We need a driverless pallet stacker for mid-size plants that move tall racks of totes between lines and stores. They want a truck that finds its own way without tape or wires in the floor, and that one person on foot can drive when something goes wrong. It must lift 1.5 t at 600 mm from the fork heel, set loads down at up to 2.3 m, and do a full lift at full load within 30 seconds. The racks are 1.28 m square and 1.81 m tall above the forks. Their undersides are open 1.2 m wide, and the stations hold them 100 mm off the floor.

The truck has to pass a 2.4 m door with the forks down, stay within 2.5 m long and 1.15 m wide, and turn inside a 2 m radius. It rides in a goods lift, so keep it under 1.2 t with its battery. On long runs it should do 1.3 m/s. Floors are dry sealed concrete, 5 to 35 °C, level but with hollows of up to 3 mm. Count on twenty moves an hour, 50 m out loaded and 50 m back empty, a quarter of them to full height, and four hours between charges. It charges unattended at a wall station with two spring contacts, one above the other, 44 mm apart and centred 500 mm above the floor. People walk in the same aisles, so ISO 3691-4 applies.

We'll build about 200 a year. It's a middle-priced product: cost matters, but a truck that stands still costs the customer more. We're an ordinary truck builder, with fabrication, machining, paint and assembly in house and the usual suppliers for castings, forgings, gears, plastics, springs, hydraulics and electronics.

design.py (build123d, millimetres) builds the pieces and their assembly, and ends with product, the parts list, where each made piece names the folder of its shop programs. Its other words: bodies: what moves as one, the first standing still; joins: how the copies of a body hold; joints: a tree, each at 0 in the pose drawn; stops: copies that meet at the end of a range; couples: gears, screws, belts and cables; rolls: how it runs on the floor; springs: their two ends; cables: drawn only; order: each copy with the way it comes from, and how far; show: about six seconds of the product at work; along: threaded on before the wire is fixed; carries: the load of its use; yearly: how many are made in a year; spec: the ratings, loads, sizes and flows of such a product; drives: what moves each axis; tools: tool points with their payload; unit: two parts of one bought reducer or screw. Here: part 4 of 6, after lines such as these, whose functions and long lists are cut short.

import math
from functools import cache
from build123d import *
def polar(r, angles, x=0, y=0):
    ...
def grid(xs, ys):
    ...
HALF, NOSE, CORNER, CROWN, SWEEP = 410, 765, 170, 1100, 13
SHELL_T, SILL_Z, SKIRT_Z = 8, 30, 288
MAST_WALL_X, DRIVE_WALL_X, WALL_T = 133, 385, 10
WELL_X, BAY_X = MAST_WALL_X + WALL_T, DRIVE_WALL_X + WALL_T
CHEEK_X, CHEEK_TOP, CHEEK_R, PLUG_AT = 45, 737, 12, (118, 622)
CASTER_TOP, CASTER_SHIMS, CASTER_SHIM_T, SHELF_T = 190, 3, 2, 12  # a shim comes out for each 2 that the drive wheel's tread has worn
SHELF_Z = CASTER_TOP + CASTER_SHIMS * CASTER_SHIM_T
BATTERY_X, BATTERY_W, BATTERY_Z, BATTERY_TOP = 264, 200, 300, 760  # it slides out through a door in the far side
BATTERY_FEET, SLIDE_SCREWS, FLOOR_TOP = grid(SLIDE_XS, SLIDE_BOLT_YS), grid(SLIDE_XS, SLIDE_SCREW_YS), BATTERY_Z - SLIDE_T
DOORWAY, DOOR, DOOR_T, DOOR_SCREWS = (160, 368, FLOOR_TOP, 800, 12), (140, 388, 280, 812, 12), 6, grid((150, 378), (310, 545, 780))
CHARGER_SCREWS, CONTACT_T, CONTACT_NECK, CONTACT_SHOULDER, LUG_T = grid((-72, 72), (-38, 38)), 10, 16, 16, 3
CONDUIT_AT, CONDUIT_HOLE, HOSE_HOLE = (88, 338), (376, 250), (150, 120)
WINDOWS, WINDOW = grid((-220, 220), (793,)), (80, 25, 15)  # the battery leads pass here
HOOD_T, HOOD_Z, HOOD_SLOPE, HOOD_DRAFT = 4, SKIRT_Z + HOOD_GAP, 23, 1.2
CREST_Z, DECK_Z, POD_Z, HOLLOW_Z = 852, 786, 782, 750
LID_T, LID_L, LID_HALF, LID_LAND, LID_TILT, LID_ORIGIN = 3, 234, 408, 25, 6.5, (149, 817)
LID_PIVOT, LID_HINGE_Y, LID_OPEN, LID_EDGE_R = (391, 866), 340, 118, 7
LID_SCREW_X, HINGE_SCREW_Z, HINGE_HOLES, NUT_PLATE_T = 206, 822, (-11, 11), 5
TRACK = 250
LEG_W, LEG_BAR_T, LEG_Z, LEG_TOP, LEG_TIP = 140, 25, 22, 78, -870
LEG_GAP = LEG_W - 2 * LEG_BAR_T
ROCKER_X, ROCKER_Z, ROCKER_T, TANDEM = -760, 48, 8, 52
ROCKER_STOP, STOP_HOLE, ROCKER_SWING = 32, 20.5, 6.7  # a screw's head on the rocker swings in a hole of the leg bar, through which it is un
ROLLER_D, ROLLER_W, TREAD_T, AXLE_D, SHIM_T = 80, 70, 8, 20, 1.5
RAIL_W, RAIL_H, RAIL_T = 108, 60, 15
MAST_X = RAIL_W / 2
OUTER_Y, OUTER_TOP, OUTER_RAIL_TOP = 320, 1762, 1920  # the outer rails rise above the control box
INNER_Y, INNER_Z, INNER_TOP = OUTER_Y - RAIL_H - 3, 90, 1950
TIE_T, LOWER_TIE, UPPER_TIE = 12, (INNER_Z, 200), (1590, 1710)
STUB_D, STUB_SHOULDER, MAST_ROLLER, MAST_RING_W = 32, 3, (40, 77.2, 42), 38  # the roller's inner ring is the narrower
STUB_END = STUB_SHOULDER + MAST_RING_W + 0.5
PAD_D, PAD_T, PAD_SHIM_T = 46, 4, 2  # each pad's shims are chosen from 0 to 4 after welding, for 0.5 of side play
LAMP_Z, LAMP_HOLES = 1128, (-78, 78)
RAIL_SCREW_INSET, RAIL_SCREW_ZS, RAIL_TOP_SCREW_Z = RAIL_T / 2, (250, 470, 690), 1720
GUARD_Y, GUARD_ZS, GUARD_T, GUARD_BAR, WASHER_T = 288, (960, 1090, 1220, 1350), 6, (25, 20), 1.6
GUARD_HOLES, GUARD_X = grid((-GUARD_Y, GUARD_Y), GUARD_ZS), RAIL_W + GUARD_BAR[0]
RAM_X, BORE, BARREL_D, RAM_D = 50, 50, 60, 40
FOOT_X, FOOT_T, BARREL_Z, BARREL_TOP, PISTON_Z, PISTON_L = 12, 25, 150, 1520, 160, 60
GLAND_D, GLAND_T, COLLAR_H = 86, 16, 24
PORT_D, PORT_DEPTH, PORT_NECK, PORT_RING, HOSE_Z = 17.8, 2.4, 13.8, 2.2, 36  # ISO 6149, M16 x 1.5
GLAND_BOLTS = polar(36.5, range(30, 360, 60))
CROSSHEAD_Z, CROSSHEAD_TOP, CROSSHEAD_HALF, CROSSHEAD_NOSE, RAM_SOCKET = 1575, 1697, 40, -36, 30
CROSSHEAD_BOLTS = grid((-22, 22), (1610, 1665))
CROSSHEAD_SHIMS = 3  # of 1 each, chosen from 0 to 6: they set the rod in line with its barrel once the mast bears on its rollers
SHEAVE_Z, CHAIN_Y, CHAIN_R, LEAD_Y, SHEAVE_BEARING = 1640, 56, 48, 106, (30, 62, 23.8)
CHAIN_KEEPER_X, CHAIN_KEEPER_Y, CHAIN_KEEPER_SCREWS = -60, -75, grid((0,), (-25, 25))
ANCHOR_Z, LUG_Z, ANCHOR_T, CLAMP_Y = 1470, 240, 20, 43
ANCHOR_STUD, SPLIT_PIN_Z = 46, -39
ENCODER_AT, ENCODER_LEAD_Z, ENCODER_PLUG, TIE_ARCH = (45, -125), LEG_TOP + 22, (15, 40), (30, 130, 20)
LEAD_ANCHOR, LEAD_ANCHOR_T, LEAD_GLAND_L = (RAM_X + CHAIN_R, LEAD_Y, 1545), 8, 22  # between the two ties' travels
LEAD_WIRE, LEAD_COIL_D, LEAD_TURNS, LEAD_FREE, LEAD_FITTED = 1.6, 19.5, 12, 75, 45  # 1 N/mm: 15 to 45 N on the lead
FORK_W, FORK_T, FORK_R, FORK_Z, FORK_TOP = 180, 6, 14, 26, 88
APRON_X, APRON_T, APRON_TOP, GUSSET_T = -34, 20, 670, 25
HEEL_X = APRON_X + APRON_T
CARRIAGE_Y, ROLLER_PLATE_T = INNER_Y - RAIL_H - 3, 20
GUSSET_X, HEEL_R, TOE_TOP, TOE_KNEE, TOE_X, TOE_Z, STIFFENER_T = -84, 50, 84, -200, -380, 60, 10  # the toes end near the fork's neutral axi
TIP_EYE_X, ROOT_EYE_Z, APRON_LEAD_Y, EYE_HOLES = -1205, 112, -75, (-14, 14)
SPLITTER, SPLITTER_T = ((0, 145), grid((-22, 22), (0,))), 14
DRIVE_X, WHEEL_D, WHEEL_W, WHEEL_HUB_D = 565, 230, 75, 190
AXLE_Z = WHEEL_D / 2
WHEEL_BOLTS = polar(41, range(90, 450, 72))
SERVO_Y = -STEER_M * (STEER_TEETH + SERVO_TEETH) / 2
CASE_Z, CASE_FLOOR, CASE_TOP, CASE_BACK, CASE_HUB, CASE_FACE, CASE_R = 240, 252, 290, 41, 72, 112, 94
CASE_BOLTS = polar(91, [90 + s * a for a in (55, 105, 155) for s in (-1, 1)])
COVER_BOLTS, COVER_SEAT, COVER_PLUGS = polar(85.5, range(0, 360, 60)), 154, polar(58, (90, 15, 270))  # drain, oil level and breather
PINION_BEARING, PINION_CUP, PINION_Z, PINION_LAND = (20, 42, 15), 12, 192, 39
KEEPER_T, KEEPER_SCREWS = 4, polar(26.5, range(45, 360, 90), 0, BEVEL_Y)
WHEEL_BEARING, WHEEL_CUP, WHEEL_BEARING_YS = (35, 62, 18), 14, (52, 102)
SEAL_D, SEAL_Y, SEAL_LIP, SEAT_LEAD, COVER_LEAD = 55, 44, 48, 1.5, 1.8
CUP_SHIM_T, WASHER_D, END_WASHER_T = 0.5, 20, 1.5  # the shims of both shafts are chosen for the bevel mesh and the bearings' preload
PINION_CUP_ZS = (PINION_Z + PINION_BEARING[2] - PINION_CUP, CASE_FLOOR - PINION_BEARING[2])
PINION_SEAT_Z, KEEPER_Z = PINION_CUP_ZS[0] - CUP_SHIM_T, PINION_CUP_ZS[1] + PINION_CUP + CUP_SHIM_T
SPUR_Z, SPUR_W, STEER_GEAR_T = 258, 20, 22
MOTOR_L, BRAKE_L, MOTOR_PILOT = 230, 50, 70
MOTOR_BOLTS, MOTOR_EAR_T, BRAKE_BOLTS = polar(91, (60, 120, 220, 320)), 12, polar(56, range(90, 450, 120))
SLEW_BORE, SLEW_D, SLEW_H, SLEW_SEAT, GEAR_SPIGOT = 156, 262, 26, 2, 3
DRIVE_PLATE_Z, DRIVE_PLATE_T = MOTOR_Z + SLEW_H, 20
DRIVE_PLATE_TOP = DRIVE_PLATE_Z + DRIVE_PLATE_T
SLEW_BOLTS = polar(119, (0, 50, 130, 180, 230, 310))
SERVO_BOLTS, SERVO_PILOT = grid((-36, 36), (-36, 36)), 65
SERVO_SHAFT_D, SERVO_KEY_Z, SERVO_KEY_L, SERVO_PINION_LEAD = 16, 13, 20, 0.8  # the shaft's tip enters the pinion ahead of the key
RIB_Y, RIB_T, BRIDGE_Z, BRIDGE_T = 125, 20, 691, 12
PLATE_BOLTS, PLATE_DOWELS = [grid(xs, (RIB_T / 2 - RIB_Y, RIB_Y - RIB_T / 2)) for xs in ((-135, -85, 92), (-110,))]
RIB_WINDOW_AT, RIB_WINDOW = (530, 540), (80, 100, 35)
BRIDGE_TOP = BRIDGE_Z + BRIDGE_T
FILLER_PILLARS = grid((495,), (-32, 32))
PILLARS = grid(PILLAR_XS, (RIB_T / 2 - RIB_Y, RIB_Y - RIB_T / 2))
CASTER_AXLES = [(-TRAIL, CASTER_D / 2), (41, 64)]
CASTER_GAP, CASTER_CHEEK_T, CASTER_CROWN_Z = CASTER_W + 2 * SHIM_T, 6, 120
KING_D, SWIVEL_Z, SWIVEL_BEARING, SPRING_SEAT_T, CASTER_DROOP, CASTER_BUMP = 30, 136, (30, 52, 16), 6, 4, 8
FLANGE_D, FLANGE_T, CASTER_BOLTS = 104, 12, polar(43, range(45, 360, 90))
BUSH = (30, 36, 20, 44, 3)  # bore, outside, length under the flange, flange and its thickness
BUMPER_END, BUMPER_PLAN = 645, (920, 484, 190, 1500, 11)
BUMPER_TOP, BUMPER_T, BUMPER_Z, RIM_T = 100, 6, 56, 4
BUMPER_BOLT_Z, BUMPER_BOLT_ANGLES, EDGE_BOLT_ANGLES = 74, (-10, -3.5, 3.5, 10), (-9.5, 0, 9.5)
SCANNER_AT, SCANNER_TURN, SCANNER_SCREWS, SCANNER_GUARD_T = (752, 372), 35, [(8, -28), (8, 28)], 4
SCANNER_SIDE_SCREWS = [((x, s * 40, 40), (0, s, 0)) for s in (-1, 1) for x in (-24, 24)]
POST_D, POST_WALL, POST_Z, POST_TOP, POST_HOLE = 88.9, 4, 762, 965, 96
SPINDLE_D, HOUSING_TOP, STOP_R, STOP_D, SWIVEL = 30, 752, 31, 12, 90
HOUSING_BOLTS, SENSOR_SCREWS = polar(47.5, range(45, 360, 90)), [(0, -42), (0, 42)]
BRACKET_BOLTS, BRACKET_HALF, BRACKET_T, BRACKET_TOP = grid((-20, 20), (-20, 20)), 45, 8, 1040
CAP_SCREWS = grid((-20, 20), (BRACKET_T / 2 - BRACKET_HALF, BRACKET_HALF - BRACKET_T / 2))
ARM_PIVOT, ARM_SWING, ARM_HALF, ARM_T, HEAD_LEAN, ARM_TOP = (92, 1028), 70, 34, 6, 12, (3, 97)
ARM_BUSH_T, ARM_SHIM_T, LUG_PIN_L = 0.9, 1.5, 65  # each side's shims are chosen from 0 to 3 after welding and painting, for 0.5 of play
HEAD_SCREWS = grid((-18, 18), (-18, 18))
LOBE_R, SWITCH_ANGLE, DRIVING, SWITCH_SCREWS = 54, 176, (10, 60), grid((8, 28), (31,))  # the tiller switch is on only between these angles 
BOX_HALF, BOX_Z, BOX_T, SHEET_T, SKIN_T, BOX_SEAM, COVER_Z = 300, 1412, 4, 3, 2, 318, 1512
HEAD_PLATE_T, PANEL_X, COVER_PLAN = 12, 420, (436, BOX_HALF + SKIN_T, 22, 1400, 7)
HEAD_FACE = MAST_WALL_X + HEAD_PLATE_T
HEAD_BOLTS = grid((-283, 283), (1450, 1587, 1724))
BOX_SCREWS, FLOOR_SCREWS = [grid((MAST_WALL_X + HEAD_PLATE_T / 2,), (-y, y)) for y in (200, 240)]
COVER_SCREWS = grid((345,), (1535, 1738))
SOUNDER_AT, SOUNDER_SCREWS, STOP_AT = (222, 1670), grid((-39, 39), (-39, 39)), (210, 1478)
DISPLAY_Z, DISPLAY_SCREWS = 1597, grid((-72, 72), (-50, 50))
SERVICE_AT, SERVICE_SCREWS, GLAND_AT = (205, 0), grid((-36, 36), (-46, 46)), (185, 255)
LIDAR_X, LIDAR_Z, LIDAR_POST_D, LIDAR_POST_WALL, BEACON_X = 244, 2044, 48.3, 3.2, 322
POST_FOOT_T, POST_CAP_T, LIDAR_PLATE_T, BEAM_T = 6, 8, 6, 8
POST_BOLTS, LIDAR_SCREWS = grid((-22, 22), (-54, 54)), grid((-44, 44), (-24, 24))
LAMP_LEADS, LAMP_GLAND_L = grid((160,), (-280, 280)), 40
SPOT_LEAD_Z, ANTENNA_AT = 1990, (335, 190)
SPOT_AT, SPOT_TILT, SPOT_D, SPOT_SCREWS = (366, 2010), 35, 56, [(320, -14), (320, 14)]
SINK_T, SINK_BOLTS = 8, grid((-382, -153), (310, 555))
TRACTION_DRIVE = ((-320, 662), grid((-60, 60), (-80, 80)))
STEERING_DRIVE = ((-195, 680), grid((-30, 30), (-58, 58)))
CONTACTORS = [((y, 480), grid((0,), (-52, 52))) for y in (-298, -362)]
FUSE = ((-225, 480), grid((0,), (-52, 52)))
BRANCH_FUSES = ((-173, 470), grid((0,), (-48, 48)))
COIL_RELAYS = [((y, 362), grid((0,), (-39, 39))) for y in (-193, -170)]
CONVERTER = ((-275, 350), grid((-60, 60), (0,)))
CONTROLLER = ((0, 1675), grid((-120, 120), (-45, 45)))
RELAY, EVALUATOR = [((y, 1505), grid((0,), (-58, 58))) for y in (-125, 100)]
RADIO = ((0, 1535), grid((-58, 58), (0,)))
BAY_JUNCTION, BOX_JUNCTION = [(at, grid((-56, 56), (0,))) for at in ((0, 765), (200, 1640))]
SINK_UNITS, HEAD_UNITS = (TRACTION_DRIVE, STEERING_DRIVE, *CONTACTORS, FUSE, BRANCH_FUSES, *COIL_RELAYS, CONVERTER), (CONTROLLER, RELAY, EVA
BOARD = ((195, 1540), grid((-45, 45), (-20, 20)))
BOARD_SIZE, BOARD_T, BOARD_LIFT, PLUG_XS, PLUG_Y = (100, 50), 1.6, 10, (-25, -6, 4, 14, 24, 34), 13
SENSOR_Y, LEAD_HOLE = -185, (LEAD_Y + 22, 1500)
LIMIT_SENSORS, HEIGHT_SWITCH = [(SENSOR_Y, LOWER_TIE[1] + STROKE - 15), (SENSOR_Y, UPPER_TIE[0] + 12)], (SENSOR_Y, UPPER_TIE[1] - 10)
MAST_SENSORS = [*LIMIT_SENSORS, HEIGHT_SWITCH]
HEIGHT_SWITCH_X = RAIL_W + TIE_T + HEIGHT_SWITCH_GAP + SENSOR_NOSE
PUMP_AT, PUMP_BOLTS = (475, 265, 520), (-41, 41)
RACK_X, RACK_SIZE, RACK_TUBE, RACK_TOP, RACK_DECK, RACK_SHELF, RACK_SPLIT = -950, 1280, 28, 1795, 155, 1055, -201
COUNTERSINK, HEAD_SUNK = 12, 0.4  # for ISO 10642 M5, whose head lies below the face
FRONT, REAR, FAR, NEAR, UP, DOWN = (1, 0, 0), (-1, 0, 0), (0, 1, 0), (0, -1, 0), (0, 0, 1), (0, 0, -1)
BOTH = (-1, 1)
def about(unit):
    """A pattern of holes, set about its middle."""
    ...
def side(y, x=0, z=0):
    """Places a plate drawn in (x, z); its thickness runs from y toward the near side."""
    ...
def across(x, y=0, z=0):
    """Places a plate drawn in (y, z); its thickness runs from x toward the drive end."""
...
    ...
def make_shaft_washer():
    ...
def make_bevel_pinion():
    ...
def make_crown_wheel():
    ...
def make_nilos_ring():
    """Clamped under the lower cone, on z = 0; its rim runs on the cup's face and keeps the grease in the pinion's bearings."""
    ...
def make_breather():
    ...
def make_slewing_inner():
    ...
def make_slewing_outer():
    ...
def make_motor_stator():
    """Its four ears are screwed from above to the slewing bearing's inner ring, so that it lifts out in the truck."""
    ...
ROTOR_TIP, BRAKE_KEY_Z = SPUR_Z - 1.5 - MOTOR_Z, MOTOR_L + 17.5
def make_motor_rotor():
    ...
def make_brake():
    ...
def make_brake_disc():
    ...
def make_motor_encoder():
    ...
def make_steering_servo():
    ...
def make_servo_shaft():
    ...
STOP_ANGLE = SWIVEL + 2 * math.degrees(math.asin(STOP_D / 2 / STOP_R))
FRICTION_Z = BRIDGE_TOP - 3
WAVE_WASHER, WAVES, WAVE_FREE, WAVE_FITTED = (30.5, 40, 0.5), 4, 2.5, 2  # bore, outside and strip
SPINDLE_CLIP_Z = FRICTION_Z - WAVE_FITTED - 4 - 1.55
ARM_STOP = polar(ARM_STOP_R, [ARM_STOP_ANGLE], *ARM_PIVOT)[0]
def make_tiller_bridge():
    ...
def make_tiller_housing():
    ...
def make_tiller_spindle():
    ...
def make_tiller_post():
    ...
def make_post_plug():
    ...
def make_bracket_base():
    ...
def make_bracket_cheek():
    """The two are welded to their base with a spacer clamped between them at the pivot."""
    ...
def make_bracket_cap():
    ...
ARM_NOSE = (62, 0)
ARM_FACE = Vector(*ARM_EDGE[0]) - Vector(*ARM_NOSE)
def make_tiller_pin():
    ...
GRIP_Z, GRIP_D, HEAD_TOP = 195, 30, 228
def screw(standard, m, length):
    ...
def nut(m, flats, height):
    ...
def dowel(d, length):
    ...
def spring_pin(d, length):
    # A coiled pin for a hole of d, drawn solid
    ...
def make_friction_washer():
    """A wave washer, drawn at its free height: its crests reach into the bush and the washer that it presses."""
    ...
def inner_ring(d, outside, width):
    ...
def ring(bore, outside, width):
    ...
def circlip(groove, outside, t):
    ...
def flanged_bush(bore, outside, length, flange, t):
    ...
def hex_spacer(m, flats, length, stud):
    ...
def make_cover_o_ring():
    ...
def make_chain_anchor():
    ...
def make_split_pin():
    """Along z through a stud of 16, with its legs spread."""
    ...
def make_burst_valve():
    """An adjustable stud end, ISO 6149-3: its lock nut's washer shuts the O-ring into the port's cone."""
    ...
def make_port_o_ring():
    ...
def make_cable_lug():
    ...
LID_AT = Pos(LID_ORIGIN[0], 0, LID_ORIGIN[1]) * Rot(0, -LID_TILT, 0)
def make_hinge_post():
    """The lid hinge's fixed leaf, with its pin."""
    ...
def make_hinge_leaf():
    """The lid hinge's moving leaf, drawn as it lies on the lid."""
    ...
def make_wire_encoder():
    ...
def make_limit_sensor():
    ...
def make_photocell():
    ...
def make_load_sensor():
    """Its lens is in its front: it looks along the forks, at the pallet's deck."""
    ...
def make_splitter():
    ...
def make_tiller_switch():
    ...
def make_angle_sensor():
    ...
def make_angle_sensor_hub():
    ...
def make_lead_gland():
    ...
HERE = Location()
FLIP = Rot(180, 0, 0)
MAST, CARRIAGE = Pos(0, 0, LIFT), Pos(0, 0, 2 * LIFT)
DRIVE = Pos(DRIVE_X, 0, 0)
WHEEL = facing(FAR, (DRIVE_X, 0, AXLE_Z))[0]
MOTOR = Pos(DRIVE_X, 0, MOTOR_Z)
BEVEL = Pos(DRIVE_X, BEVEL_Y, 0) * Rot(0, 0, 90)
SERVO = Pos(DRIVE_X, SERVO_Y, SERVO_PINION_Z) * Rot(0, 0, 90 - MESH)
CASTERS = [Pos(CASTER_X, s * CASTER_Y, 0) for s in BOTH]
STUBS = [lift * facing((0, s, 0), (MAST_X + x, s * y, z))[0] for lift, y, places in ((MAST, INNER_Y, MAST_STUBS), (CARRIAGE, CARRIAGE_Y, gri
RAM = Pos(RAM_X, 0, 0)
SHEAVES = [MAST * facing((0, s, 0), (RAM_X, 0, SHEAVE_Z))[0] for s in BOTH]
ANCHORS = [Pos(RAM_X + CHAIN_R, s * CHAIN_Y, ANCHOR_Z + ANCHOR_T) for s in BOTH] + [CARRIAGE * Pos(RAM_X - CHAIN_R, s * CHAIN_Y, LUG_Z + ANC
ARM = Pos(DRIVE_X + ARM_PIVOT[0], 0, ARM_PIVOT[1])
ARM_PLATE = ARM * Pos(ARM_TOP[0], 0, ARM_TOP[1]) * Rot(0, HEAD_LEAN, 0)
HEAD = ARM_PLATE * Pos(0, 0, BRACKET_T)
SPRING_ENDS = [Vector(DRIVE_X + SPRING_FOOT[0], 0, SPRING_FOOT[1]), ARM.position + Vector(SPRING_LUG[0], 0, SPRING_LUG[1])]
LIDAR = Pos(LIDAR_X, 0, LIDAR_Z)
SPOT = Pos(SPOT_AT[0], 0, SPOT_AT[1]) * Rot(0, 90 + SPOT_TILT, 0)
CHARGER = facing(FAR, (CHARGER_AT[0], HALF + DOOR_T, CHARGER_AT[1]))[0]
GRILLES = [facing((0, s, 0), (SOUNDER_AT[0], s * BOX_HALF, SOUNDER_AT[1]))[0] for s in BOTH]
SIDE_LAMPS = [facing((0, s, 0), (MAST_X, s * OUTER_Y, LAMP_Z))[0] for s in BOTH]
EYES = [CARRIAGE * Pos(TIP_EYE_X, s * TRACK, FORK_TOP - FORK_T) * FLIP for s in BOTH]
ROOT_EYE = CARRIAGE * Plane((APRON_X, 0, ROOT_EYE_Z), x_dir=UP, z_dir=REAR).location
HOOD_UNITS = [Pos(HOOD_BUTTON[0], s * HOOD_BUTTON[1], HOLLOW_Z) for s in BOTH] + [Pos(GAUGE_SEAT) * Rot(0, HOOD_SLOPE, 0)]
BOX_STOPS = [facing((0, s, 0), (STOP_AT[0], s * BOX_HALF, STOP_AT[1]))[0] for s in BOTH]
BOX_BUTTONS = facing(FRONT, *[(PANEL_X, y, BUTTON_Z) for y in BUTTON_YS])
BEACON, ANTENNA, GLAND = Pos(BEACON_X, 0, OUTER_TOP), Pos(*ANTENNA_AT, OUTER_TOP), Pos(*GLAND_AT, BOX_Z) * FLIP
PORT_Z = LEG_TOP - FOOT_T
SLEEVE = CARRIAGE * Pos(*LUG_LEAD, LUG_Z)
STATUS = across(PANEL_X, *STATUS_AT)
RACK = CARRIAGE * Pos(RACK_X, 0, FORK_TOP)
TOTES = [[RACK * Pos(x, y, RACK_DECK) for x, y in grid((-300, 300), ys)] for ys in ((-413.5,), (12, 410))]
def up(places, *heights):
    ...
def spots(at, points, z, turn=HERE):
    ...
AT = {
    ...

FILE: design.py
    "Shaft seal": up([WHEEL], SEAL_Y),
    "Wheel shaft": [WHEEL],
    "Shaft cone": up([WHEEL], *WHEEL_BEARING_YS),
    "Shaft cup": up([WHEEL], WHEEL_BEARING_YS[0], WHEEL_BEARING_YS[1] + WHEEL_BEARING[2] - WHEEL_CUP),
    "Crown wheel": [WHEEL],
    "Crown key": up([WHEEL], CROWN_KEY[0]),
    "Shaft washer": up([WHEEL], WHEEL_BEARING_YS[1] + WHEEL_BEARING[2]),
    "Drive hub": [side(0, DRIVE_X, AXLE_Z)],
    "Drive tread": [WHEEL],
    "Bevel pinion": [BEVEL],
    "Nilos ring": up([BEVEL], PINION_Z),
    "Pinion cone": up([BEVEL], PINION_Z, CASE_FLOOR - PINION_BEARING[2]),
    "Pinion cup": up([BEVEL], *PINION_CUP_ZS),
    "Pinion shim": up([BEVEL], PINION_SEAT_Z, KEEPER_Z - CUP_SHIM_T),
    "Preload shim": up([BEVEL], PINION_CUP_ZS[1] - CUP_SHIM_T),
    "Cone spacer": up([BEVEL], PINION_Z + PINION_BEARING[2]),
    "Cup spacer": up([BEVEL], PINION_Z + PINION_BEARING[2]),
    "Cup keeper": up([DRIVE], KEEPER_Z),
    "Cup shim": up([WHEEL], WHEEL_BEARING_YS[0] - CUP_SHIM_T, WHEEL_BEARING_YS[1] + WHEEL_BEARING[2]),
    "Plug washer": spots(WHEEL, COVER_PLUGS, CASE_FACE + 10),
    "Breather": spots(WHEEL, COVER_PLUGS[2:], CASE_FACE + 11.5),
    "End washer": [Pos(DRIVE_X, 0, SPUR_Z - 2) * FLIP, SERVO * FLIP],
    "Spur wheel": up([BEVEL], SPUR_Z),
    "Spur key": up([BEVEL], SPUR_Z + 8),
    "Pinion nut": up([BEVEL], SPUR_Z + SPUR_W),
    "Steering gear": up([DRIVE], CASE_TOP),
    "Slewing inner ring": [MOTOR],
    "Slewing outer ring": up([MOTOR], SLEW_SEAT),
    "Motor stator": [MOTOR],
    "Motor rotor": [MOTOR * Rot(0, 0, 90)],
    "Motor pinion": [Pos(DRIVE_X, 0, SPUR_Z - 2) * Rot(0, 0, 90)],
    "Motor key": [Pos(DRIVE_X, 0, SPUR_Z + SPUR_W / 2) * Rot(0, 0, 90)],
    "Brake": up([MOTOR], MOTOR_L),
    "Brake disc": up([MOTOR * Rot(0, 0, 90)], MOTOR_L + 6.2),
    "Brake key": up([MOTOR * Rot(0, 0, 90)], BRAKE_KEY_Z),
    "Motor encoder": up([MOTOR], MOTOR_L + BRAKE_L),
    "Steering servo": [Pos(DRIVE_X, SERVO_Y, DRIVE_PLATE_TOP)],
    "Servo shaft": [SERVO],
    "Servo key": up([SERVO], SERVO_KEY_Z),
    "Steering pinion": [SERVO],
    "Cylinder base": [RAM],
    "Barrel": [RAM],
    "Cylinder collar": up([RAM], BARREL_TOP - COLLAR_H),
    "Cylinder gland": up([RAM], BARREL_TOP),
    "Rod wiper": up([RAM], BARREL_TOP + GLAND_T - 7),
    "Burst valve": up([RAM], PORT_Z),
    "Port O-ring": up([RAM], PORT_Z + PORT_RING / 2),
    "Piston": up([MAST * RAM], PISTON_Z),
    "Piston seal": up([MAST * RAM], PISTON_Z + 10.5),
    "Guide ring": up([MAST * RAM], PISTON_Z + 30.1),
    "Piston rod": [MAST * RAM],
    "Crosshead": [MAST * RAM],
    "Crosshead shim": [MAST * across(RAIL_W - 1 - k) for k in range(CROSSHEAD_SHIMS)],
    "Sheave axle": SHEAVES[1:],
    "Sheave shim": up(SHEAVES, CROSSHEAD_HALF) + up(SHEAVES[1:], LEAD_CLIP - 4, SHEAVE_CLIP + 1.55),
    "Spindle washer": up([DRIVE], FRICTION_Z - WAVE_FITTED - 4),
    "Friction washer": up([DRIVE], FRICTION_Z),
    "Sheave inner ring": up(SHEAVES, SHEAVE_SEAT),
    "Chain sheave": up(SHEAVES, SHEAVE_SEAT),
    "Lead sheave": SHEAVES[1:],
    "Chain keeper": [MAST * RAM],
    "Axle clip": up(SHEAVES, SHEAVE_CLIP + 0.05) + up(SHEAVES[1:], LEAD_CLIP + 0.05) + up([DRIVE], SPINDLE_CLIP_Z + 0.05),
    "Chain anchor": ANCHORS,
    "Anchor lock nut": ANCHORS,
    "Anchor nut": [at * Pos(0, 0, -ANCHOR_T) * FLIP for at in ANCHORS],
    "Split pin": [at * facing((0, s, 0), (0, 0, SPLIT_PIN_Z))[0] for at, s in zip(ANCHORS, 2 * BOTH)],
    "Head plate": [across(MAST_WALL_X)],
    "Lead anchor": [Pos(LEAD_ANCHOR)],
    "Lead gland": [Pos(LEAD_ANCHOR) * Pos(0, 0, LEAD_ANCHOR_T), SLEEVE * Pos(0, 0, TAKE_UP_FOOT) * FLIP],
    "Take up": [SLEEVE],
    "Lead spring": up([SLEEVE], -LEAD_FITTED),
    "Take up clip": up([SLEEVE], TAKE_UP_CLIP),
    "Anchor plate": up([RAM], ANCHOR_Z),
    "Anchor gusset": pair(92, WALL_T),
    "Barrel clamp": up([RAM], ANCHOR_Z),
    "Inner rail": [MAST * Pos(MAST_X, -INNER_Y, 0)],
    "Inner rail far": [MAST * Pos(MAST_X, INNER_Y, 0) * Rot(0, 0, 180)],
    "Top plate": up([MAST], INNER_TOP),
    "Lower tie": [MAST * across(RAIL_W)],
    "Upper tie": [MAST * across(RAIL_W)],
    "Roller stub": STUBS,
    "Roller inner ring": up(STUBS, STUB_SHOULDER),
    "Pad shim": up(STUBS, STUB_END),
    "Thrust pad": up(STUBS, STUB_END + PAD_SHIM_T),
    "Apron": [CARRIAGE * across(APRON_X)],
    "Fork": [CARRIAGE * Pos(0, s * TRACK, 0) for s in BOTH],
    "Fork tip": [CARRIAGE * Pos(0, s * TRACK, FORK_TOP - FORK_T) for s in BOTH],
    "Fork nose": [CARRIAGE * Pos(0, s * TRACK, 0) for s in BOTH],
    "Fork stiffener": [CARRIAGE * Pos(0, s * TRACK, 0) * at for s in BOTH for at in pair(FORK_INSIDE, STIFFENER_T)],
    "Cable tube": [CARRIAGE * Pos(0, s * TUBE_Y, TUBE_Z) * Rot(90 - 90 * s, 0, 0) for s in BOTH],
    "Fork gusset": [CARRIAGE * Pos(0, s * TRACK, 0) * at for s in BOTH for at in pair(FORK_W / 2 + GUSSET_T, GUSSET_T)],
    "Roller plate": [CARRIAGE * at for at in pair(CARRIAGE_Y, ROLLER_PLATE_T)],
    "Chain lug": up([CARRIAGE], LUG_Z),
    "Photocell": EYES,
    "Load sensor": [ROOT_EYE],
    "Splitter": [CARRIAGE * across(HEEL_X, *SPLITTER[0])],
    "Wire encoder": [Pos(*ENCODER_AT, LEG_TOP)],
    "Limit sensor": [across(HEAD_FACE, y, z) for y, z in LIMIT_SENSORS],
    "Height switch": [across(HEIGHT_SWITCH_X, *HEIGHT_SWITCH)],
    "Sensor nut": spots(across(HEAD_FACE), MAST_SENSORS, 0) + spots(across(MAST_WALL_X), MAST_SENSORS, 0, FLIP),
    "Tiller bridge": up([DRIVE], BRIDGE_Z),
    "Tiller housing": up([DRIVE], BRIDGE_TOP),
    "Spindle bush": [DRIVE * Pos(0, 0, BRIDGE_TOP) * FLIP, DRIVE * Pos(0, 0, HOUSING_TOP)],
    "Swivel stop": spots(DRIVE, polar(STOP_R, (-STOP_ANGLE, STOP_ANGLE)), HOUSING_TOP - 16) + spots(DRIVE, [(STOP_R, 0)], HOUSING_TOP + 2),
    "Tiller spindle": [DRIVE],
    "Tiller post": up([DRIVE], POST_Z),
    "Post plug": up([DRIVE], POST_TOP - 12),
    "Angle sensor": [DRIVE * Pos(0, 0, BRIDGE_Z) * FLIP],
    "Angle sensor hub": up([DRIVE], BRIDGE_Z - 28),
    "Bracket base": up([DRIVE], POST_TOP),
    "Bracket cheek": pair(BRACKET_HALF, BRACKET_T, DRIVE_X),
    "Bracket cap": [DRIVE],
    "Tiller switch": [DRIVE],
    "Tiller pin": facing(FAR, ARM.position),
    "Tiller pin clip": up(facing(FAR, ARM.position), BRACKET_HALF + 0.15),
    "Arm stop": facing(FAR, (DRIVE_X + ARM_STOP[0], -BRACKET_HALF, ARM_STOP[1])),
    "Spring foot pin": facing(FAR, SPRING_ENDS[0] - Vector(0, BRACKET_HALF, 0)),
    "Spring lug pin": facing(FAR, SPRING_ENDS[1] - Vector(0, LUG_PIN_L / 2, 0)),
    "Foot sleeve": [facing((0, s, 0), SPRING_ENDS[0] + Vector(0, s * 4.25, 0))[0] for s in BOTH],
    "Lug sleeve": [facing((0, s, 0), SPRING_ENDS[1] + Vector(0, s * 4.25, 0))[0] for s in BOTH],
    "Gas spring": facing(tuple((SPRING_ENDS[1] - SPRING_ENDS[0]).normalized()), SPRING_ENDS[0]),
    "Arm side": [ARM * at for at in pair(ARM_HALF, ARM_T)],
    "Arm bush": [ARM * facing((0, s, 0), (0, s * ARM_HALF, 0))[0] for s in BOTH],
    "Arm shim": [ARM * facing((0, -s, 0), (0, s * (BRACKET_HALF - BRACKET_T), 0))[0] for s in BOTH],
    "Arm top": [ARM_PLATE],
    "Arm front": [ARM * Pos(ARM_NOSE[0], 0, ARM_NOSE[1]) * Rot(0, -math.degrees(math.atan2(ARM_FACE.Y, ARM_FACE.X)), 0)],
    "Tiller head": [HEAD],
    "Belly switch": [HEAD],
    "Butterfly": [HEAD * side(y, 0, GRIP_Z) for y in (-74, 74)],
    "Box floor": [Pos(0, 0, BOX_Z)],
    "Box shim": spots(HERE, FLOOR_SCREWS, BOX_Z + BOX_T),
    "Box cheek": pair(BOX_HALF, BOX_T),
    "Box roof": [Pos(0, 0, OUTER_TOP - BOX_T)],
    "Roof beam": [Pos(LIDAR_X, 0, OUTER_TOP - BOX_T - BEAM_T)],
    "Button panel": [HERE],
    "Box cover": [HERE],
    "Service plate": [Pos(*SERVICE_AT, BOX_Z - SHEET_T)],
    "Post foot": [Pos(LIDAR_X, 0, OUTER_TOP)],
    "Lidar post": [Pos(LIDAR_X, 0, OUTER_TOP + POST_FOOT_T)],
    "Post cap": [Pos(LIDAR_X, 0, POST_CAP_Z)],
    "Lidar plate": up([LIDAR], -LIDAR_PLATE_T),
    "Lidar base": [LIDAR],
    "Lidar body": [LIDAR],
    "Lidar head": [LIDAR],
    "Spot bracket": [HERE],
    "Blue spot": [SPOT],
    "Spot lens": [SPOT],
    "Beacon": [BEACON],
    "Antenna": [ANTENNA],
    "Side lamp": SIDE_LAMPS,
    "Sounder": GRILLES[:1],
    "Fan": GRILLES[1:],
    "Display": [across(PANEL_X, 0, DISPLAY_Z)],
    "Display nut": spots(across(PANEL_X - SKIN_T, 0, DISPLAY_Z), DISPLAY_SCREWS, 0, FLIP),
    "Push button": BOX_BUTTONS,
    "Status lamp": [STATUS],
    "Status nut": [STATUS * Pos(0, 0, -SKIN_T) * FLIP],
    "Stop button": BOX_STOPS + HOOD_UNITS[:1],
    "Key switch": HOOD_UNITS[1:2],
    "Battery gauge": HOOD_UNITS[2:],
    "Conduit gland": [GLAND],
    "Lamp gland": spots(HERE, LAMP_LEADS, BOX_Z, FLIP),
    "Gland nut": spots(HERE, LAMP_LEADS, BOX_Z + BOX_T),
    "Lamp grommet": [across(LIDAR_X + LIDAR_POST_D / 2 - 4, 0, SPOT_LEAD_Z)],
    "Conduit grommet": [across(x, *CONDUIT_HOLE) for x in (MAST_WALL_X, DRIVE_WALL_X)],
    "Cap grommet": [Pos(*CONDUIT_AT, CHEEK_TOP)],
    "Hose grommet": [across(DRIVE_WALL_X, *HOSE_HOLE)],
    "Encoder grommet": [across(MAST_WALL_X, ENCODER_AT[1], ENCODER_LEAD_Z)],
    "Skirt grommet": [facing(skirt_way(s), skirt_hole(s, CORNER - SHELL_T - 0.25))[0] for s in BOTH],
    "Apron grommet": [CARRIAGE * Plane((HEEL_X, APRON_LEAD_Y, ROOT_EYE_Z), x_dir=UP, z_dir=REAR).location],
    "Window trim": [across(DRIVE_WALL_X, *at) for at in WINDOWS],
    "Rib trim": [side(RIB_T - RIB_Y, *RIB_WINDOW_AT)],
    "Roof grommet": [Pos(LIDAR_X, 0, OUTER_TOP + POST_FOOT_T) * FLIP],
    "Lead grommet": [across(MAST_WALL_X, *LEAD_HOLE)],
    "Panel nut": up(BOX_BUTTONS, -SKIN_T - 6) + up([*BOX_STOPS, BEACON, GLAND], -BOX_T - 6) + up(HOOD_UNITS, -HOOD_T - 6) + up([ANTENNA], -BOX_T - 6),
    "Controller": [across(HEAD_FACE, *CONTROLLER[0])],
    "Safety relay": [across(HEAD_FACE, *RELAY[0])],
    "Edge evaluator": [across(HEAD_FACE, *EVALUATOR[0])],
    "Radio": [across(HEAD_FACE, *RADIO[0])],
    "Junction": [across(BAY_X, *BAY_JUNCTION[0]), across(HEAD_FACE, *BOX_JUNCTION[0])],
    "Driver board": [across(HEAD_FACE + BOARD_LIFT, *BOARD[0])],
    "Board spacer": [across(HEAD_FACE, *p) for p in about(BOARD)],
    "Drive sink": [across(BAY_X)],
    **{name: [across(BAY_X + SINK_T, *unit[0]) for unit in units] for name, units in (("Traction drive", [TRACTION_DRIVE]), ("Steering drive", [STEERING_DRIVE]), ("Contactor", CONTACTORS),
                                                                                      ("Main fuse", [FUSE]), ("Branch fuses", [BRANCH_FUSES]), ("Coil relay", COIL_RELAYS), ("Converter", [CONVERTER]))},
    "Battery": [HERE],
    "Pump unit": [Pos(PUMP_AT)],
    "Rack base": [RACK],
    "Rack frame": [RACK],
    "Low tote stack": TOTES[0],
    "Tall tote stack": TOTES[1],
    "Shelf box": [RACK * Pos(x, -395, RACK_SHELF + z) for x, z in grid((-190, 125), (0, 187))],
}
AT["Gas spring"] = [AT["Gas spring"][0] * Rot(0, 0, 90)]
for inner, outer in (("Wheel inner ring", "Wheel outer ring"), ("Sheave inner ring", "Sheave outer ring"), ("Roller inner ring", "Mast roller")):
    AT[outer] = AT[inner]


def inward(points):
    return [facing(tuple(-Vector(way)), at)[0] for at, way in points]


SCREWS = {  # standard, thread, length, places
    "Cheek plug": ("ISO4017", 12, 10, [facing((0, s, 0), (PLUG_AT[0], s * HALF, PLUG_AT[1]))[0] for s in BOTH]),
    "Rail screw": ("ISO4762", 6, 8, [facing((0, s, 0), (RAIL_SCREW_INSET, s * OUTER_Y, z))[0] for s in BOTH for z in RAIL_SCREW_ZS]
                   + facing(REAR, *[(0, s * (OUTER_Y - RAIL_SCREW_INSET), RAIL_TOP_SCREW_Z) for s in BOTH])),
    "Plate bolt": ("ISO4762", 10, 40, spots(DRIVE, PLATE_BOLTS, DRIVE_PLATE_Z, FLIP)),
    "Rocker stop": ("ISO4762", 8, 8, [facing((0, s, 0), (ROCKER_X + ROCKER_STOP, s * (TRACK + ROCKER_HALF), ROCKER_Z))[0] for s in BOTH]),
    "Rocker set screw": ("ISO4026", 6, 16, [Pos(ROCKER_X, s * (TRACK + LEG_GAP / 2 + LEG_BAR_T / 2), ROCKER_Z + AXLE_D / 2 + 15.98) for s in BOTH]),
    "Caster axle screw": ("ISO7380", 10, 20, [at * facing((0, s, 0), (x, s * (CASTER_GAP / 2 + CASTER_CHEEK_T), z))[0] for at in CASTERS for s in BOTH for x, z in CASTER_AXLES]),
    "Caster bolt": ("ISO4762", 8, 30, [p for at in CASTERS for p in spots(at, CASTER_BOLTS, SHELF_Z + SHELF_T)]),
    "Bumper bolt": ("ISO4762", 8, 16, inward(crown_points(NOSE, CROWN, SHELL_T + 0.03, BUMPER_BOLT_ANGLES, BUMPER_BOLT_Z))),
    "Edge screw": ("ISO7380", 5, 10, inward(crown_points(BUMPER_PLAN[0], BUMPER_PLAN[3], RIM_T, EDGE_BOLT_ANGLES, BUMPER_BOLT_Z)
                                            + [((BUMPER_END + 20, s * (BUMPER_PLAN[1] - RIM_T), BUMPER_BOLT_Z), (0, s, 0)) for s in BOTH])),
    "Scanner screw": ("ISO4762", 5, 16, [p for at in SCANNERS for p in spots(at, SCANNER_SCREWS, -BUMPER_T, FLIP)]),
    "Scanner side screw": ("ISO7380", 4, 6, [at * facing(way, p)[0] for at in AT["Scanner"] for p, way in SCANNER_SIDE_SCREWS]),
    "Contact screw": ("ISO4762", 8, 35, up(AT["Contact washer"][:2], 2)),
    "Lug screw": ("ISO4762", 8, 40, up(AT["Contact washer"][2:], 2)),
    "Door screw": ("ISO7380", 6, 12, facing(FAR, *[(x, HALF + DOOR_T, z) for x, z in DOOR_SCREWS])),
    "Slide screw": ("ISO10642", 5, 16, spots(HERE, SLIDE_SCREWS, BATTERY_Z - HEAD_SUNK)),
    "Block screw": ("ISO7380", 6, 20, spots(CHARGER, CHARGER_SCREWS, CONTACT_T + WASHER_T)),
    "Shaft bolt": ("ISO4017", 10, 20, up(AT["Shaft washer"], 4)),
    "Cover screw": ("ISO4762", 6, 20, spots(WHEEL, COVER_BOLTS, CASE_FACE + 10)),
    "Oil plug": ("ISO4017", 10, 16, up(AT["Plug washer"][:2], 1.5)),
    "Keeper screw": ("ISO7380", 4, 10, spots(DRIVE, KEEPER_SCREWS, KEEPER_Z + KEEPER_T)),
    "Pinion screw": ("ISO7380", 5, 12, up(AT["End washer"], END_WASHER_T)),
    "Motor screw": ("ISO4762", 8, 30, spots(MOTOR, MOTOR_BOLTS, SLEW_H + MOTOR_EAR_T)),
    "Brake screw": ("ISO4762", 6, 60, spots(MOTOR, BRAKE_BOLTS, MOTOR_L + BRAKE_L)),
    "Encoder screw": ("ISO4762", 4, 10, spots(MOTOR, grid((-34, 34), (0,)), MOTOR_L + BRAKE_L + 3)),
    "Case bolt": ("ISO4762", 8, 65, spots(MOTOR, CASE_BOLTS, SLEW_H)),
    "Wheel bolt": ("ISO4017", 10, 25, spots(AT["Drive hub"][0], WHEEL_BOLTS, 12)),
    "Slewing bolt": ("ISO4762", 8, 40, spots(DRIVE, SLEW_BOLTS, DRIVE_PLATE_TOP)),
    "Servo screw": ("ISO4762", 6, 25, spots(AT["Steering servo"][0], SERVO_BOLTS, 10)),
    "Pump bolt": ("ISO4762", 10, 25, facing(REAR, *[(DRIVE_WALL_X, PUMP_AT[1] + y, PUMP_AT[2]) for y in PUMP_BOLTS])),
    "Sink screw": ("ISO4762", 6, 16, spots(across(BAY_X), SINK_BOLTS, SINK_T)),

    "Drive screw": ("ISO4762", 5, 10, spots(across(BAY_X), [p for unit in SINK_UNITS for p in about(unit)], SINK_T + 4)),
    "Battery bolt": ("ISO4762", 10, 25, spots(HERE, BATTERY_FEET, BATTERY_Z + 6)),
    "Gland screw": ("ISO4762", 6, 30, spots(RAM, GLAND_BOLTS, BARREL_TOP + GLAND_T)),
    "Crosshead bolt": ("ISO4762", 10, 30, spots(MAST * across(RAIL_W), CROSSHEAD_BOLTS, TIE_T)),
    "Crosshead set screw": ("ISO4026", 8, 16, [MAST * Pos(RAM_X, 0, SHEAVE_Z + SHEAVE_BEARING[0] / 2 + 16), MAST * facing(REAR, (RAM_X - RAM_D / 2 - 16, 0, CROSSHEAD_Z + RAM_SOCKET / 2))[0]]),
    "Chain keeper screw": ("ISO7380", 6, 12, spots(MAST * RAM, CHAIN_KEEPER_SCREWS, CROSSHEAD_TOP + SHEET_T)),
    "Head plate bolt": ("ISO4762", 10, 30, spots(across(HEAD_FACE), HEAD_BOLTS, 0)),
    "Clamp screw": ("ISO4762", 8, 30, facing(REAR, *[(RAM_X - 16, s * CLAMP_Y, ANCHOR_Z + ANCHOR_T / 2) for s in BOTH])),
    "Wire encoder screw": ("ISO4762", 6, 16, spots(AT["Wire encoder"][0], grid((0,), (-36, 36)), 4)),
    "Photocell screw": ("ISO4762", 4, 20, [p for at in [*EYES, ROOT_EYE] for p in spots(at, grid((0,), EYE_HOLES), 16)]),
    "Splitter screw": ("ISO4762", 4, 25, spots(AT["Splitter"][0], SPLITTER[1], SPLITTER_T)),
    "Guard screw": ("ISO7380", 6, 20, spots(across(GUARD_X), GUARD_HOLES, GUARD_T + WASHER_T)),
    "Lamp screw": ("ISO7380", 4, 12, [p for at in SIDE_LAMPS for p in spots(at, grid((0,), LAMP_HOLES), 6)]),
    "Housing screw": ("ISO4762", 6, 20, spots(DRIVE, HOUSING_BOLTS, BRIDGE_TOP + 12)),
    "Sensor set screw": ("ISO4026", 3, 6, [DRIVE * facing(FRONT, (SPINDLE_D / 2 + 5.96, 0, BRIDGE_Z - 25))[0]]),
    "Sensor screw": ("ISO4762", 4, 12, spots(AT["Angle sensor"][0], SENSOR_SCREWS, 4)),
    "Hood screw": ("ISO7380", 6, 16, spots(HERE, PILLARS + FILLER_PILLARS, POD_Z + WASHER_T)),
    "Bracket bolt": ("ISO4762", 8, 20, spots(DRIVE, BRACKET_BOLTS, POST_TOP + BRACKET_T)),
    "Cap screw": ("ISO7380", 4, 10, spots(DRIVE, CAP_SCREWS + SWITCH_SCREWS, BRACKET_TOP + SHEET_T)),
    "Head screw": ("ISO4762", 6, 20, spots(ARM_PLATE, HEAD_SCREWS, 0, FLIP)),
    "Hinge screw": ("ISO7380", 5, 12, facing(REAR, *[(DRIVE_WALL_X - 4, s * LID_HINGE_Y + y, HINGE_SCREW_Z) for s in BOTH for y in HINGE_HOLES])),
    "Lid screw": ("ISO7380", 5, 12, spots(LID_AT, LID_HOLES, LID_LAND + 4)),
    "Unit screw": ("ISO4762", 4, 12, spots(across(HEAD_FACE), [p for unit in HEAD_UNITS for p in about(unit)], 4)),
    "Junction screw": ("ISO4762", 4, 12, spots(across(BAY_X), about(BAY_JUNCTION), 4)),
    "Board screw": ("ISO4762", 3, 6, spots(across(HEAD_FACE), about(BOARD), BOARD_LIFT + BOARD_T)),
    "Grille screw": ("ISO7380", 4, 10, [p for at in GRILLES for p in spots(at, SOUNDER_SCREWS, 5)]),
    "Display screw": ("ISO7380", 3, 10, spots(AT["Display"][0], DISPLAY_SCREWS, 4)),
    "Service screw": ("ISO7380", 4, 8, spots(AT["Service plate"][0], SERVICE_SCREWS, 0, FLIP)),
    "Box screw": ("ISO7380", 5, 12, spots(HERE, BOX_SCREWS, OUTER_TOP)),
    "Floor screw": ("ISO7380", 5, 16, spots(HERE, FLOOR_SCREWS, BOX_Z, FLIP)),
    "Box cover screw": ("ISO7380", 4, 6, [facing((0, s, 0), (x, s * (BOX_HALF + SKIN_T), z))[0] for s in BOTH for x, z in COVER_SCREWS]),
    "Post screw": ("ISO4762", 6, 16, spots(AT["Post foot"][0], POST_BOLTS, POST_FOOT_T)),
    "Lidar screw": ("ISO4762", 5, 20, spots(AT["Post cap"][0], LIDAR_SCREWS, 0, FLIP)),
    "Spot bracket screw": ("ISO7380", 5, 8, spots(HERE, SPOT_SCREWS, LIDAR_Z - LIDAR_PLATE_T - SHEET_T, FLIP)),
    "Spot screw": ("ISO7380", 6, 10, [facing((0, s, 0), (SPOT_AT[0], s * (SPOT_D / 2 + 2 + SHEET_T), SPOT_AT[1]))[0] for s in BOTH]),
}
AT.update({name: row[3] for name, row in SCREWS.items()})


def screws(name):
    return [at * screw(*SCREWS[name][:3]) for at in AT[name]]


if __name__ == "__main__":
    assembly = Compound(children=[
        AT["Body shell"][0] * make_body_shell(),  # Body shell-1
        AT["Mast wall"][0] * make_mast_wall(),  # Mast wall-1
        AT["Drive wall"][0] * make_drive_wall(),  # Drive wall-1
        AT["Battery floor"][0] * make_battery_floor(),  # Battery floor-1
        *[at * make_battery_slide() for at in AT["Battery slide"]],  # Battery slide
        AT["Battery door"][0] * make_battery_door(),  # Battery door-1
        AT["Mast cheek near"][0] * make_mast_cheek_near(),  # Mast cheek near-1
        AT["Mast cheek far"][0] * make_mast_cheek_far(),  # Mast cheek far-1
        AT["Cheek cap"][0] * make_cheek_cap(),  # Cheek cap-1
        AT["Conduit cap"][0] * make_conduit_cap(),  # Conduit cap-1
        *[at * make_leg_bar() for at in AT["Leg bar"]],  # Leg bar
        *[at * make_leg_top() for at in AT["Leg top"]],  # Leg top
        *[at * make_leg_nose() for at in AT["Leg nose"]],  # Leg nose
        AT["Foot plate"][0] * make_foot_plate(),  # Foot plate-1
        AT["Outer rail near"][0] * make_outer_rail_near(),  # Outer rail near-1
        AT["Outer rail far"][0] * make_outer_rail_far(),  # Outer rail far-1
        *[at * make_tie_block() for at in AT["Tie block"]],  # Tie block
        *[at * make_head_block() for at in AT["Head block"]],  # Head block
        AT["Drive plate"][0] * make_drive_plate(),  # Drive plate-1
        *[at * make_drive_rib() for at in AT["Drive rib"]],  # Drive rib
        *[at * dowel(8, 24) for at in AT["Plate dowel"]],  # Plate dowel
        *[at * make_caster_shelf() for at in AT["Caster shelf"]],  # Caster shelf
        AT["Contact block"][0] * make_contact_block(),  # Contact block-1
        *[at * make_contact_bar() for at in AT["Contact bar"]],  # Contact bar
        *[at * make_contact_post() for at in AT["Contact post"]],  # Contact post
        *[at * make_cable_lug() for at in AT["Cable lug"]],  # Cable lug
        AT["Mast guard"][0] * make_mast_guard(),  # Mast guard-1
        *[at * sleeve(6.4, 18, WASHER_T) for at in AT["Wide washer"]],  # Wide washer
        *[at * sleeve(8.4, 18, 2) for at in AT["Contact washer"]],  # Contact washer
        *[at * make_guard_spacer() for at in AT["Guard spacer"]],  # Guard spacer
        *[at * make_guard_ledge() for at in AT["Guard ledge"]],  # Guard ledge
        AT["Hood"][0] * make_hood(),  # Hood-1
        AT["Hood filler"][0] * make_hood_filler(),  # Hood filler-1
        *[at * make_hood_tab() for at in AT["Hood tab"]],  # Hood tab
        *[at * hex_spacer(6, 13, POD_Z - HOOD_T - BRIDGE_TOP, 24) for at in AT["Hood pillar"]],  # Hood pillar
        AT["Battery lid"][0] * make_battery_lid(),  # Battery lid-1
        *[at * make_nut_plate() for at in AT["Nut plate"]],  # Nut plate
        *[at * make_hinge_post() for at in AT["Hinge post"]],  # Hinge post
        *[at * make_hinge_leaf() for at in AT["Hinge leaf"]],  # Hinge leaf
        AT["Bumper plate"][0] * make_bumper_plate(),  # Bumper plate-1
        AT["Bumper rim"][0] * make_bumper_rim(),  # Bumper rim-1
        AT["Bumper flange"][0] * make_bumper_flange(),  # Bumper flange-1
        AT["Edge carrier"][0] * make_edge_carrier(),  # Edge carrier-1
        AT["Edge rubber"][0] * make_edge_rubber(),  # Edge rubber-1
        *[at * make_edge_stud() for at in AT["Edge stud"]],  # Edge stud
        *[at * make_scanner_guard() for at in AT["Scanner guard"]],  # Scanner guard
        *[at * make_scanner() for at in AT["Scanner"]],  # Scanner
        *[at * make_rocker_plate() for at in AT["Rocker plate"]],  # Rocker plate
        *[at * make_rocker_pin() for at in AT["Rocker pin"]],  # Rocker pin
        *[at * make_roller_axle() for at in AT["Roller axle"]],  # Roller axle
        *[at * make_roller_hub() for at in AT["Roller hub"]],  # Roller hub
        *[at * make_roller_tread() for at in AT["Roller tread"]],  # Roller tread
        *[at * inner_ring(20, 47, 14) for at in AT["Wheel inner ring"]],  # Wheel inner ring
        *[at * ring(20.1, 28, SHIM_T) for at in AT["Wheel shim"]],  # Wheel shim
        *[at * make_caster_hub() for at in AT["Caster hub"]],  # Caster hub
        *[at * make_caster_tread() for at in AT["Caster tread"]],  # Caster tread
        *[at * make_caster_axle() for at in AT["Caster axle"]],  # Caster axle
        *[at * make_caster_cheek() for at in AT["Caster cheek"]],  # Caster cheek
        *[at * make_caster_crown() for at in AT["Caster crown"]],  # Caster crown
        *[at * make_king_pin() for at in AT["King pin"]],  # King pin
        *[at * make_caster_housing() for at in AT["Caster housing"]],  # Caster housing
        *[at * make_caster_flange() for at in AT["Caster flange"]],  # Caster flange
        *[at * flanged_bush(*BUSH) for at in AT["Caster bush"]],  # Caster bush
        *[at * make_spring_seat() for at in AT["Spring seat"]],  # Spring seat
        *[at * make_caster_spring() for at in AT["Caster spring"]],  # Caster spring
        *[at * make_caster_shim() for at in AT["Caster shim"]],  # Caster shim
        *[at * ring(*SWIVEL_BEARING[:2], SWIVEL_BEARING[2] / 2) for at in AT["Swivel inner ring"]],  # Swivel inner ring
        *[at * circlip(28.6, 38, 1.5) for at in AT["King pin clip"]],  # King pin clip
        AT["Gear case"][0] * make_gear_case(),  # Gear case-1
        *[at * dowel(8, 24) for at in AT["Case dowel"]],  # Case dowel
        AT["Case cover"][0] * make_case_cover(),  # Case cover-1
        AT["Cover O-ring"][0] * make_cover_o_ring(),  # Cover O-ring-1
        AT["Shaft seal"][0] * ring(SEAL_LAND, SEAL_D + 0.2, 7),  # Shaft seal-1
        AT["Wheel shaft"][0] * make_wheel_shaft(),  # Wheel shaft-1
        *[at * inner_ring(*WHEEL_BEARING) for at in AT["Shaft cone"]],  # Shaft cone
        AT["Crown wheel"][0] * make_crown_wheel(),  # Crown wheel-1
        AT["Crown key"][0] * parallel_key(35, CROWN_KEY[1]),  # Crown key-1
        AT["Shaft washer"][0] * make_shaft_washer(),  # Shaft washer-1
        AT["Drive hub"][0] * make_drive_hub(),  # Drive hub-1
        AT["Drive tread"][0] * make_drive_tread(),  # Drive tread-1
        AT["Bevel pinion"][0] * make_bevel_pinion(),  # Bevel pinion-1
        AT["Nilos ring"][0] * make_nilos_ring(),  # Nilos ring-1
        *[at * inner_ring(*PINION_BEARING) for at in AT["Pinion cone"]],  # Pinion cone
        AT["Cone spacer"][0] * make_cone_spacer(),  # Cone spacer-1
        AT["Cup spacer"][0] * make_cup_spacer(),  # Cup spacer-1
        AT["Cup keeper"][0] * make_cup_keeper(),  # Cup keeper-1
        *[at * sleeve(50, 61.9, CUP_SHIM_T) for at in AT["Cup shim"]],  # Cup shim
        *[at * sleeve(PINION_LAND, PINION_BEARING[1] - 0.1, CUP_SHIM_T) for at in AT["Pinion shim"]],  # Pinion shim
        AT["Preload shim"][0] * sleeve(20.1, 28, CUP_SHIM_T),  # Preload shim-1
        *[at * sleeve(10.2, 14, 1.5) for at in AT["Plug washer"]],  # Plug washer
        AT["Breather"][0] * make_breather(),  # Breather-1
        *[at * sleeve(5.3, WASHER_D, END_WASHER_T) for at in AT["End washer"]],  # End washer
        AT["Spur wheel"][0] * make_spur_wheel(),  # Spur wheel-1
        AT["Spur key"][0] * parallel_key(20, 18),  # Spur key-1
        AT["Pinion nut"][0] * nut(16, 24, 8),  # Pinion nut-1
        AT["Steering gear"][0] * make_steering_gear(),  # Steering gear-1
        AT["Slewing inner ring"][0] * make_slewing_inner(),  # Slewing inner ring-1
        AT["Slewing outer ring"][0] * make_slewing_outer(),  # Slewing outer ring-1
        AT["Motor stator"][0] * make_motor_stator(),  # Motor stator-1
        AT["Motor rotor"][0] * make_motor_rotor(),  # Motor rotor-1
        AT["Motor pinion"][0] * make_motor_pinion(),  # Motor pinion-1
        AT["Motor key"][0] * parallel_key(15, 18),  # Motor key-1
        AT["Brake"][0] * make_brake(),  # Brake-1
        AT["Brake disc"][0] * make_brake_disc(),  # Brake disc-1
        AT["Brake key"][0] * parallel_key(20, 18),  # Brake key-1
        AT["Motor encoder"][0] * make_motor_encoder(),  # Motor encoder-1
        AT["Steering servo"][0] * make_steering_servo(),  # Steering servo-1
        AT["Servo shaft"][0] * make_servo_shaft(),  # Servo shaft-1
        AT["Servo key"][0] * parallel_key(SERVO_SHAFT_D, SERVO_KEY_L),  # Servo key-1
        AT["Steering pinion"][0] * make_steering_pinion(),  # Steering pinion-1
        AT["Cylinder base"][0] * make_cylinder_base(),  # Cylinder base-1
        AT["Barrel"][0] * make_barrel(),  # Barrel-1
        AT["Cylinder collar"][0] * make_cylinder_collar(),  # Cylinder collar-1
        AT["Cylinder gland"][0] * make_cylinder_gland(),  # Cylinder gland-1
        AT["Rod wiper"][0] * ring(RAM_D, 50.2, 7),  # Rod wiper-1
        AT["Burst valve"][0] * make_burst_valve(),  # Burst valve-1
        AT["Port O-ring"][0] * make_port_o_ring(),  # Port O-ring-1
        AT["Piston"][0] * make_piston(),  # Piston-1
        AT["Piston seal"][0] * ring(42, BORE + 1.2, 6),  # Piston seal-1
        AT["Guide ring"][0] * circlip(47, BORE - 0.06, 14.8),  # Guide ring-1
        AT["Piston rod"][0] * make_piston_rod(),  # Piston rod-1
        AT["Crosshead"][0] * make_crosshead(),  # Crosshead-1
        *[at * make_crosshead_shim() for at in AT["Crosshead shim"]],  # Crosshead shim
        AT["Sheave axle"][0] * make_sheave_axle(),  # Sheave axle-1
        *[at * ring(30.1, 40, SHEAVE_SEAT - CROSSHEAD_HALF) for at in AT["Sheave shim"]],  # Sheave shim
        AT["Spindle washer"][0] * ring(30.1, 42, 4),  # Spindle washer-1
        AT["Friction washer"][0] * make_friction_washer(),  # Friction washer-1
        *[at * inner_ring(*SHEAVE_BEARING) for at in AT["Sheave inner ring"]],  # Sheave inner ring
        *[at * make_chain_sheave() for at in AT["Chain sheave"]],  # Chain sheave
        AT["Lead sheave"][0] * make_lead_sheave(),  # Lead sheave-1
        AT["Chain keeper"][0] * make_chain_keeper(),  # Chain keeper-1
        *[at * circlip(28.6, 38, 1.5) for at in AT["Axle clip"]],  # Axle clip
        *[at * make_chain_anchor() for at in AT["Chain anchor"]],  # Chain anchor
        *[at * nut(16, 24, 8) for at in AT["Anchor lock nut"]],  # Anchor lock nut
        *[at * nut(16, 24, 14.8) for at in AT["Anchor nut"]],  # Anchor nut
        *[at * make_split_pin() for at in AT["Split pin"]],  # Split pin
        AT["Head plate"][0] * make_head_plate(),  # Head plate-1
        AT["Lead anchor"][0] * make_lead_anchor(),  # Lead anchor-1
        *[at * make_lead_gland() for at in AT["Lead gland"]],  # Lead gland
        AT["Take up"][0] * make_take_up(),  # Take up-1
        AT["Lead spring"][0] * make_lead_spring(),  # Lead spring-1
        AT["Take up clip"][0] * circlip(11.5, 16, 1),  # Take up clip-1
        AT["Anchor plate"][0] * make_anchor_plate(),  # Anchor plate-1
        *[at * make_anchor_gusset() for at in AT["Anchor gusset"]],  # Anchor gusset
        AT["Barrel clamp"][0] * make_barrel_clamp(),  # Barrel clamp-1
        AT["Inner rail"][0] * make_inner_rail(),  # Inner rail-1
        AT["Inner rail far"][0] * make_inner_rail_far(),  # Inner rail far-1
        AT["Top plate"][0] * make_top_plate(),  # Top plate-1
        AT["Lower tie"][0] * make_lower_tie(),  # Lower tie-1
        AT["Upper tie"][0] * make_upper_tie(),  # Upper tie-1
        *[at * make_roller_stub() for at in AT["Roller stub"]],  # Roller stub
        *[at * inner_ring(*MAST_ROLLER[:2], MAST_RING_W) for at in AT["Roller inner ring"]],  # Roller inner ring
        *[at * sleeve(13.5, 44, PAD_SHIM_T) for at in AT["Pad shim"]],  # Pad shim
        *[at * make_thrust_pad() for at in AT["Thrust pad"]],  # Thrust pad
        AT["Apron"][0] * make_apron(),  # Apron-1
        *[at * make_fork() for at in AT["Fork"]],  # Fork
        *[at * make_fork_tip() for at in AT["Fork tip"]],  # Fork tip
        *[at * make_fork_nose() for at in AT["Fork nose"]],  # Fork nose
        *[at * make_fork_stiffener() for at in AT["Fork stiffener"]],  # Fork stiffener
        *[at * make_cable_tube() for at in AT["Cable tube"]],  # Cable tube
        *[at * make_fork_gusset() for at in AT["Fork gusset"]],  # Fork gusset
        *[at * make_roller_plate() for at in AT["Roller plate"]],  # Roller plate
        AT["Chain lug"][0] * make_chain_lug(),  # Chain lug-1
        *[at * make_photocell() for at in AT["Photocell"]],  # Photocell
        AT["Load sensor"][0] * make_load_sensor(),  # Load sensor-1
        AT["Splitter"][0] * make_splitter(),  # Splitter-1
        AT["Wire encoder"][0] * make_wire_encoder(),  # Wire encoder-1
        *[at * make_limit_sensor() for at in AT["Limit sensor"]],  # Limit sensor
        AT["Height switch"][0] * make_limit_sensor(),  # Height switch-1
        *[at * nut(12, 17, 4) for at in AT["Sensor nut"]],  # Sensor nut
        AT["Tiller bridge"][0] * make_tiller_bridge(),  # Tiller bridge-1
        AT["Tiller housing"][0] * make_tiller_housing(),  # Tiller housing-1
        *[at * flanged_bush(*BUSH) for at in AT["Spindle bush"]],  # Spindle bush
        *[at * spring_pin(STOP_D, 24) for at in AT["Swivel stop"]],  # Swivel stop
        AT["Tiller spindle"][0] * make_tiller_spindle(),  # Tiller spindle-1
        AT["Tiller post"][0] * make_tiller_post(),  # Tiller post-1
        AT["Post plug"][0] * make_post_plug(),  # Post plug-1
        AT["Angle sensor"][0] * make_angle_sensor(),  # Angle sensor-1
        AT["Angle sensor hub"][0] * make_angle_sensor_hub(),  # Angle sensor hub-1
        AT["Bracket base"][0] * make_bracket_base(),  # Bracket base-1
        *[at * make_bracket_cheek() for at in AT["Bracket cheek"]],  # Bracket cheek
        AT["Bracket cap"][0] * make_bracket_cap(),  # Bracket cap-1
        AT["Tiller switch"][0] * make_tiller_switch(),  # Tiller switch-1
        AT["Tiller pin"][0] * make_tiller_pin(),  # Tiller pin-1
        AT["Tiller pin clip"][0] * circlip(15.2, 20.5, 1),  # Tiller pin clip-1
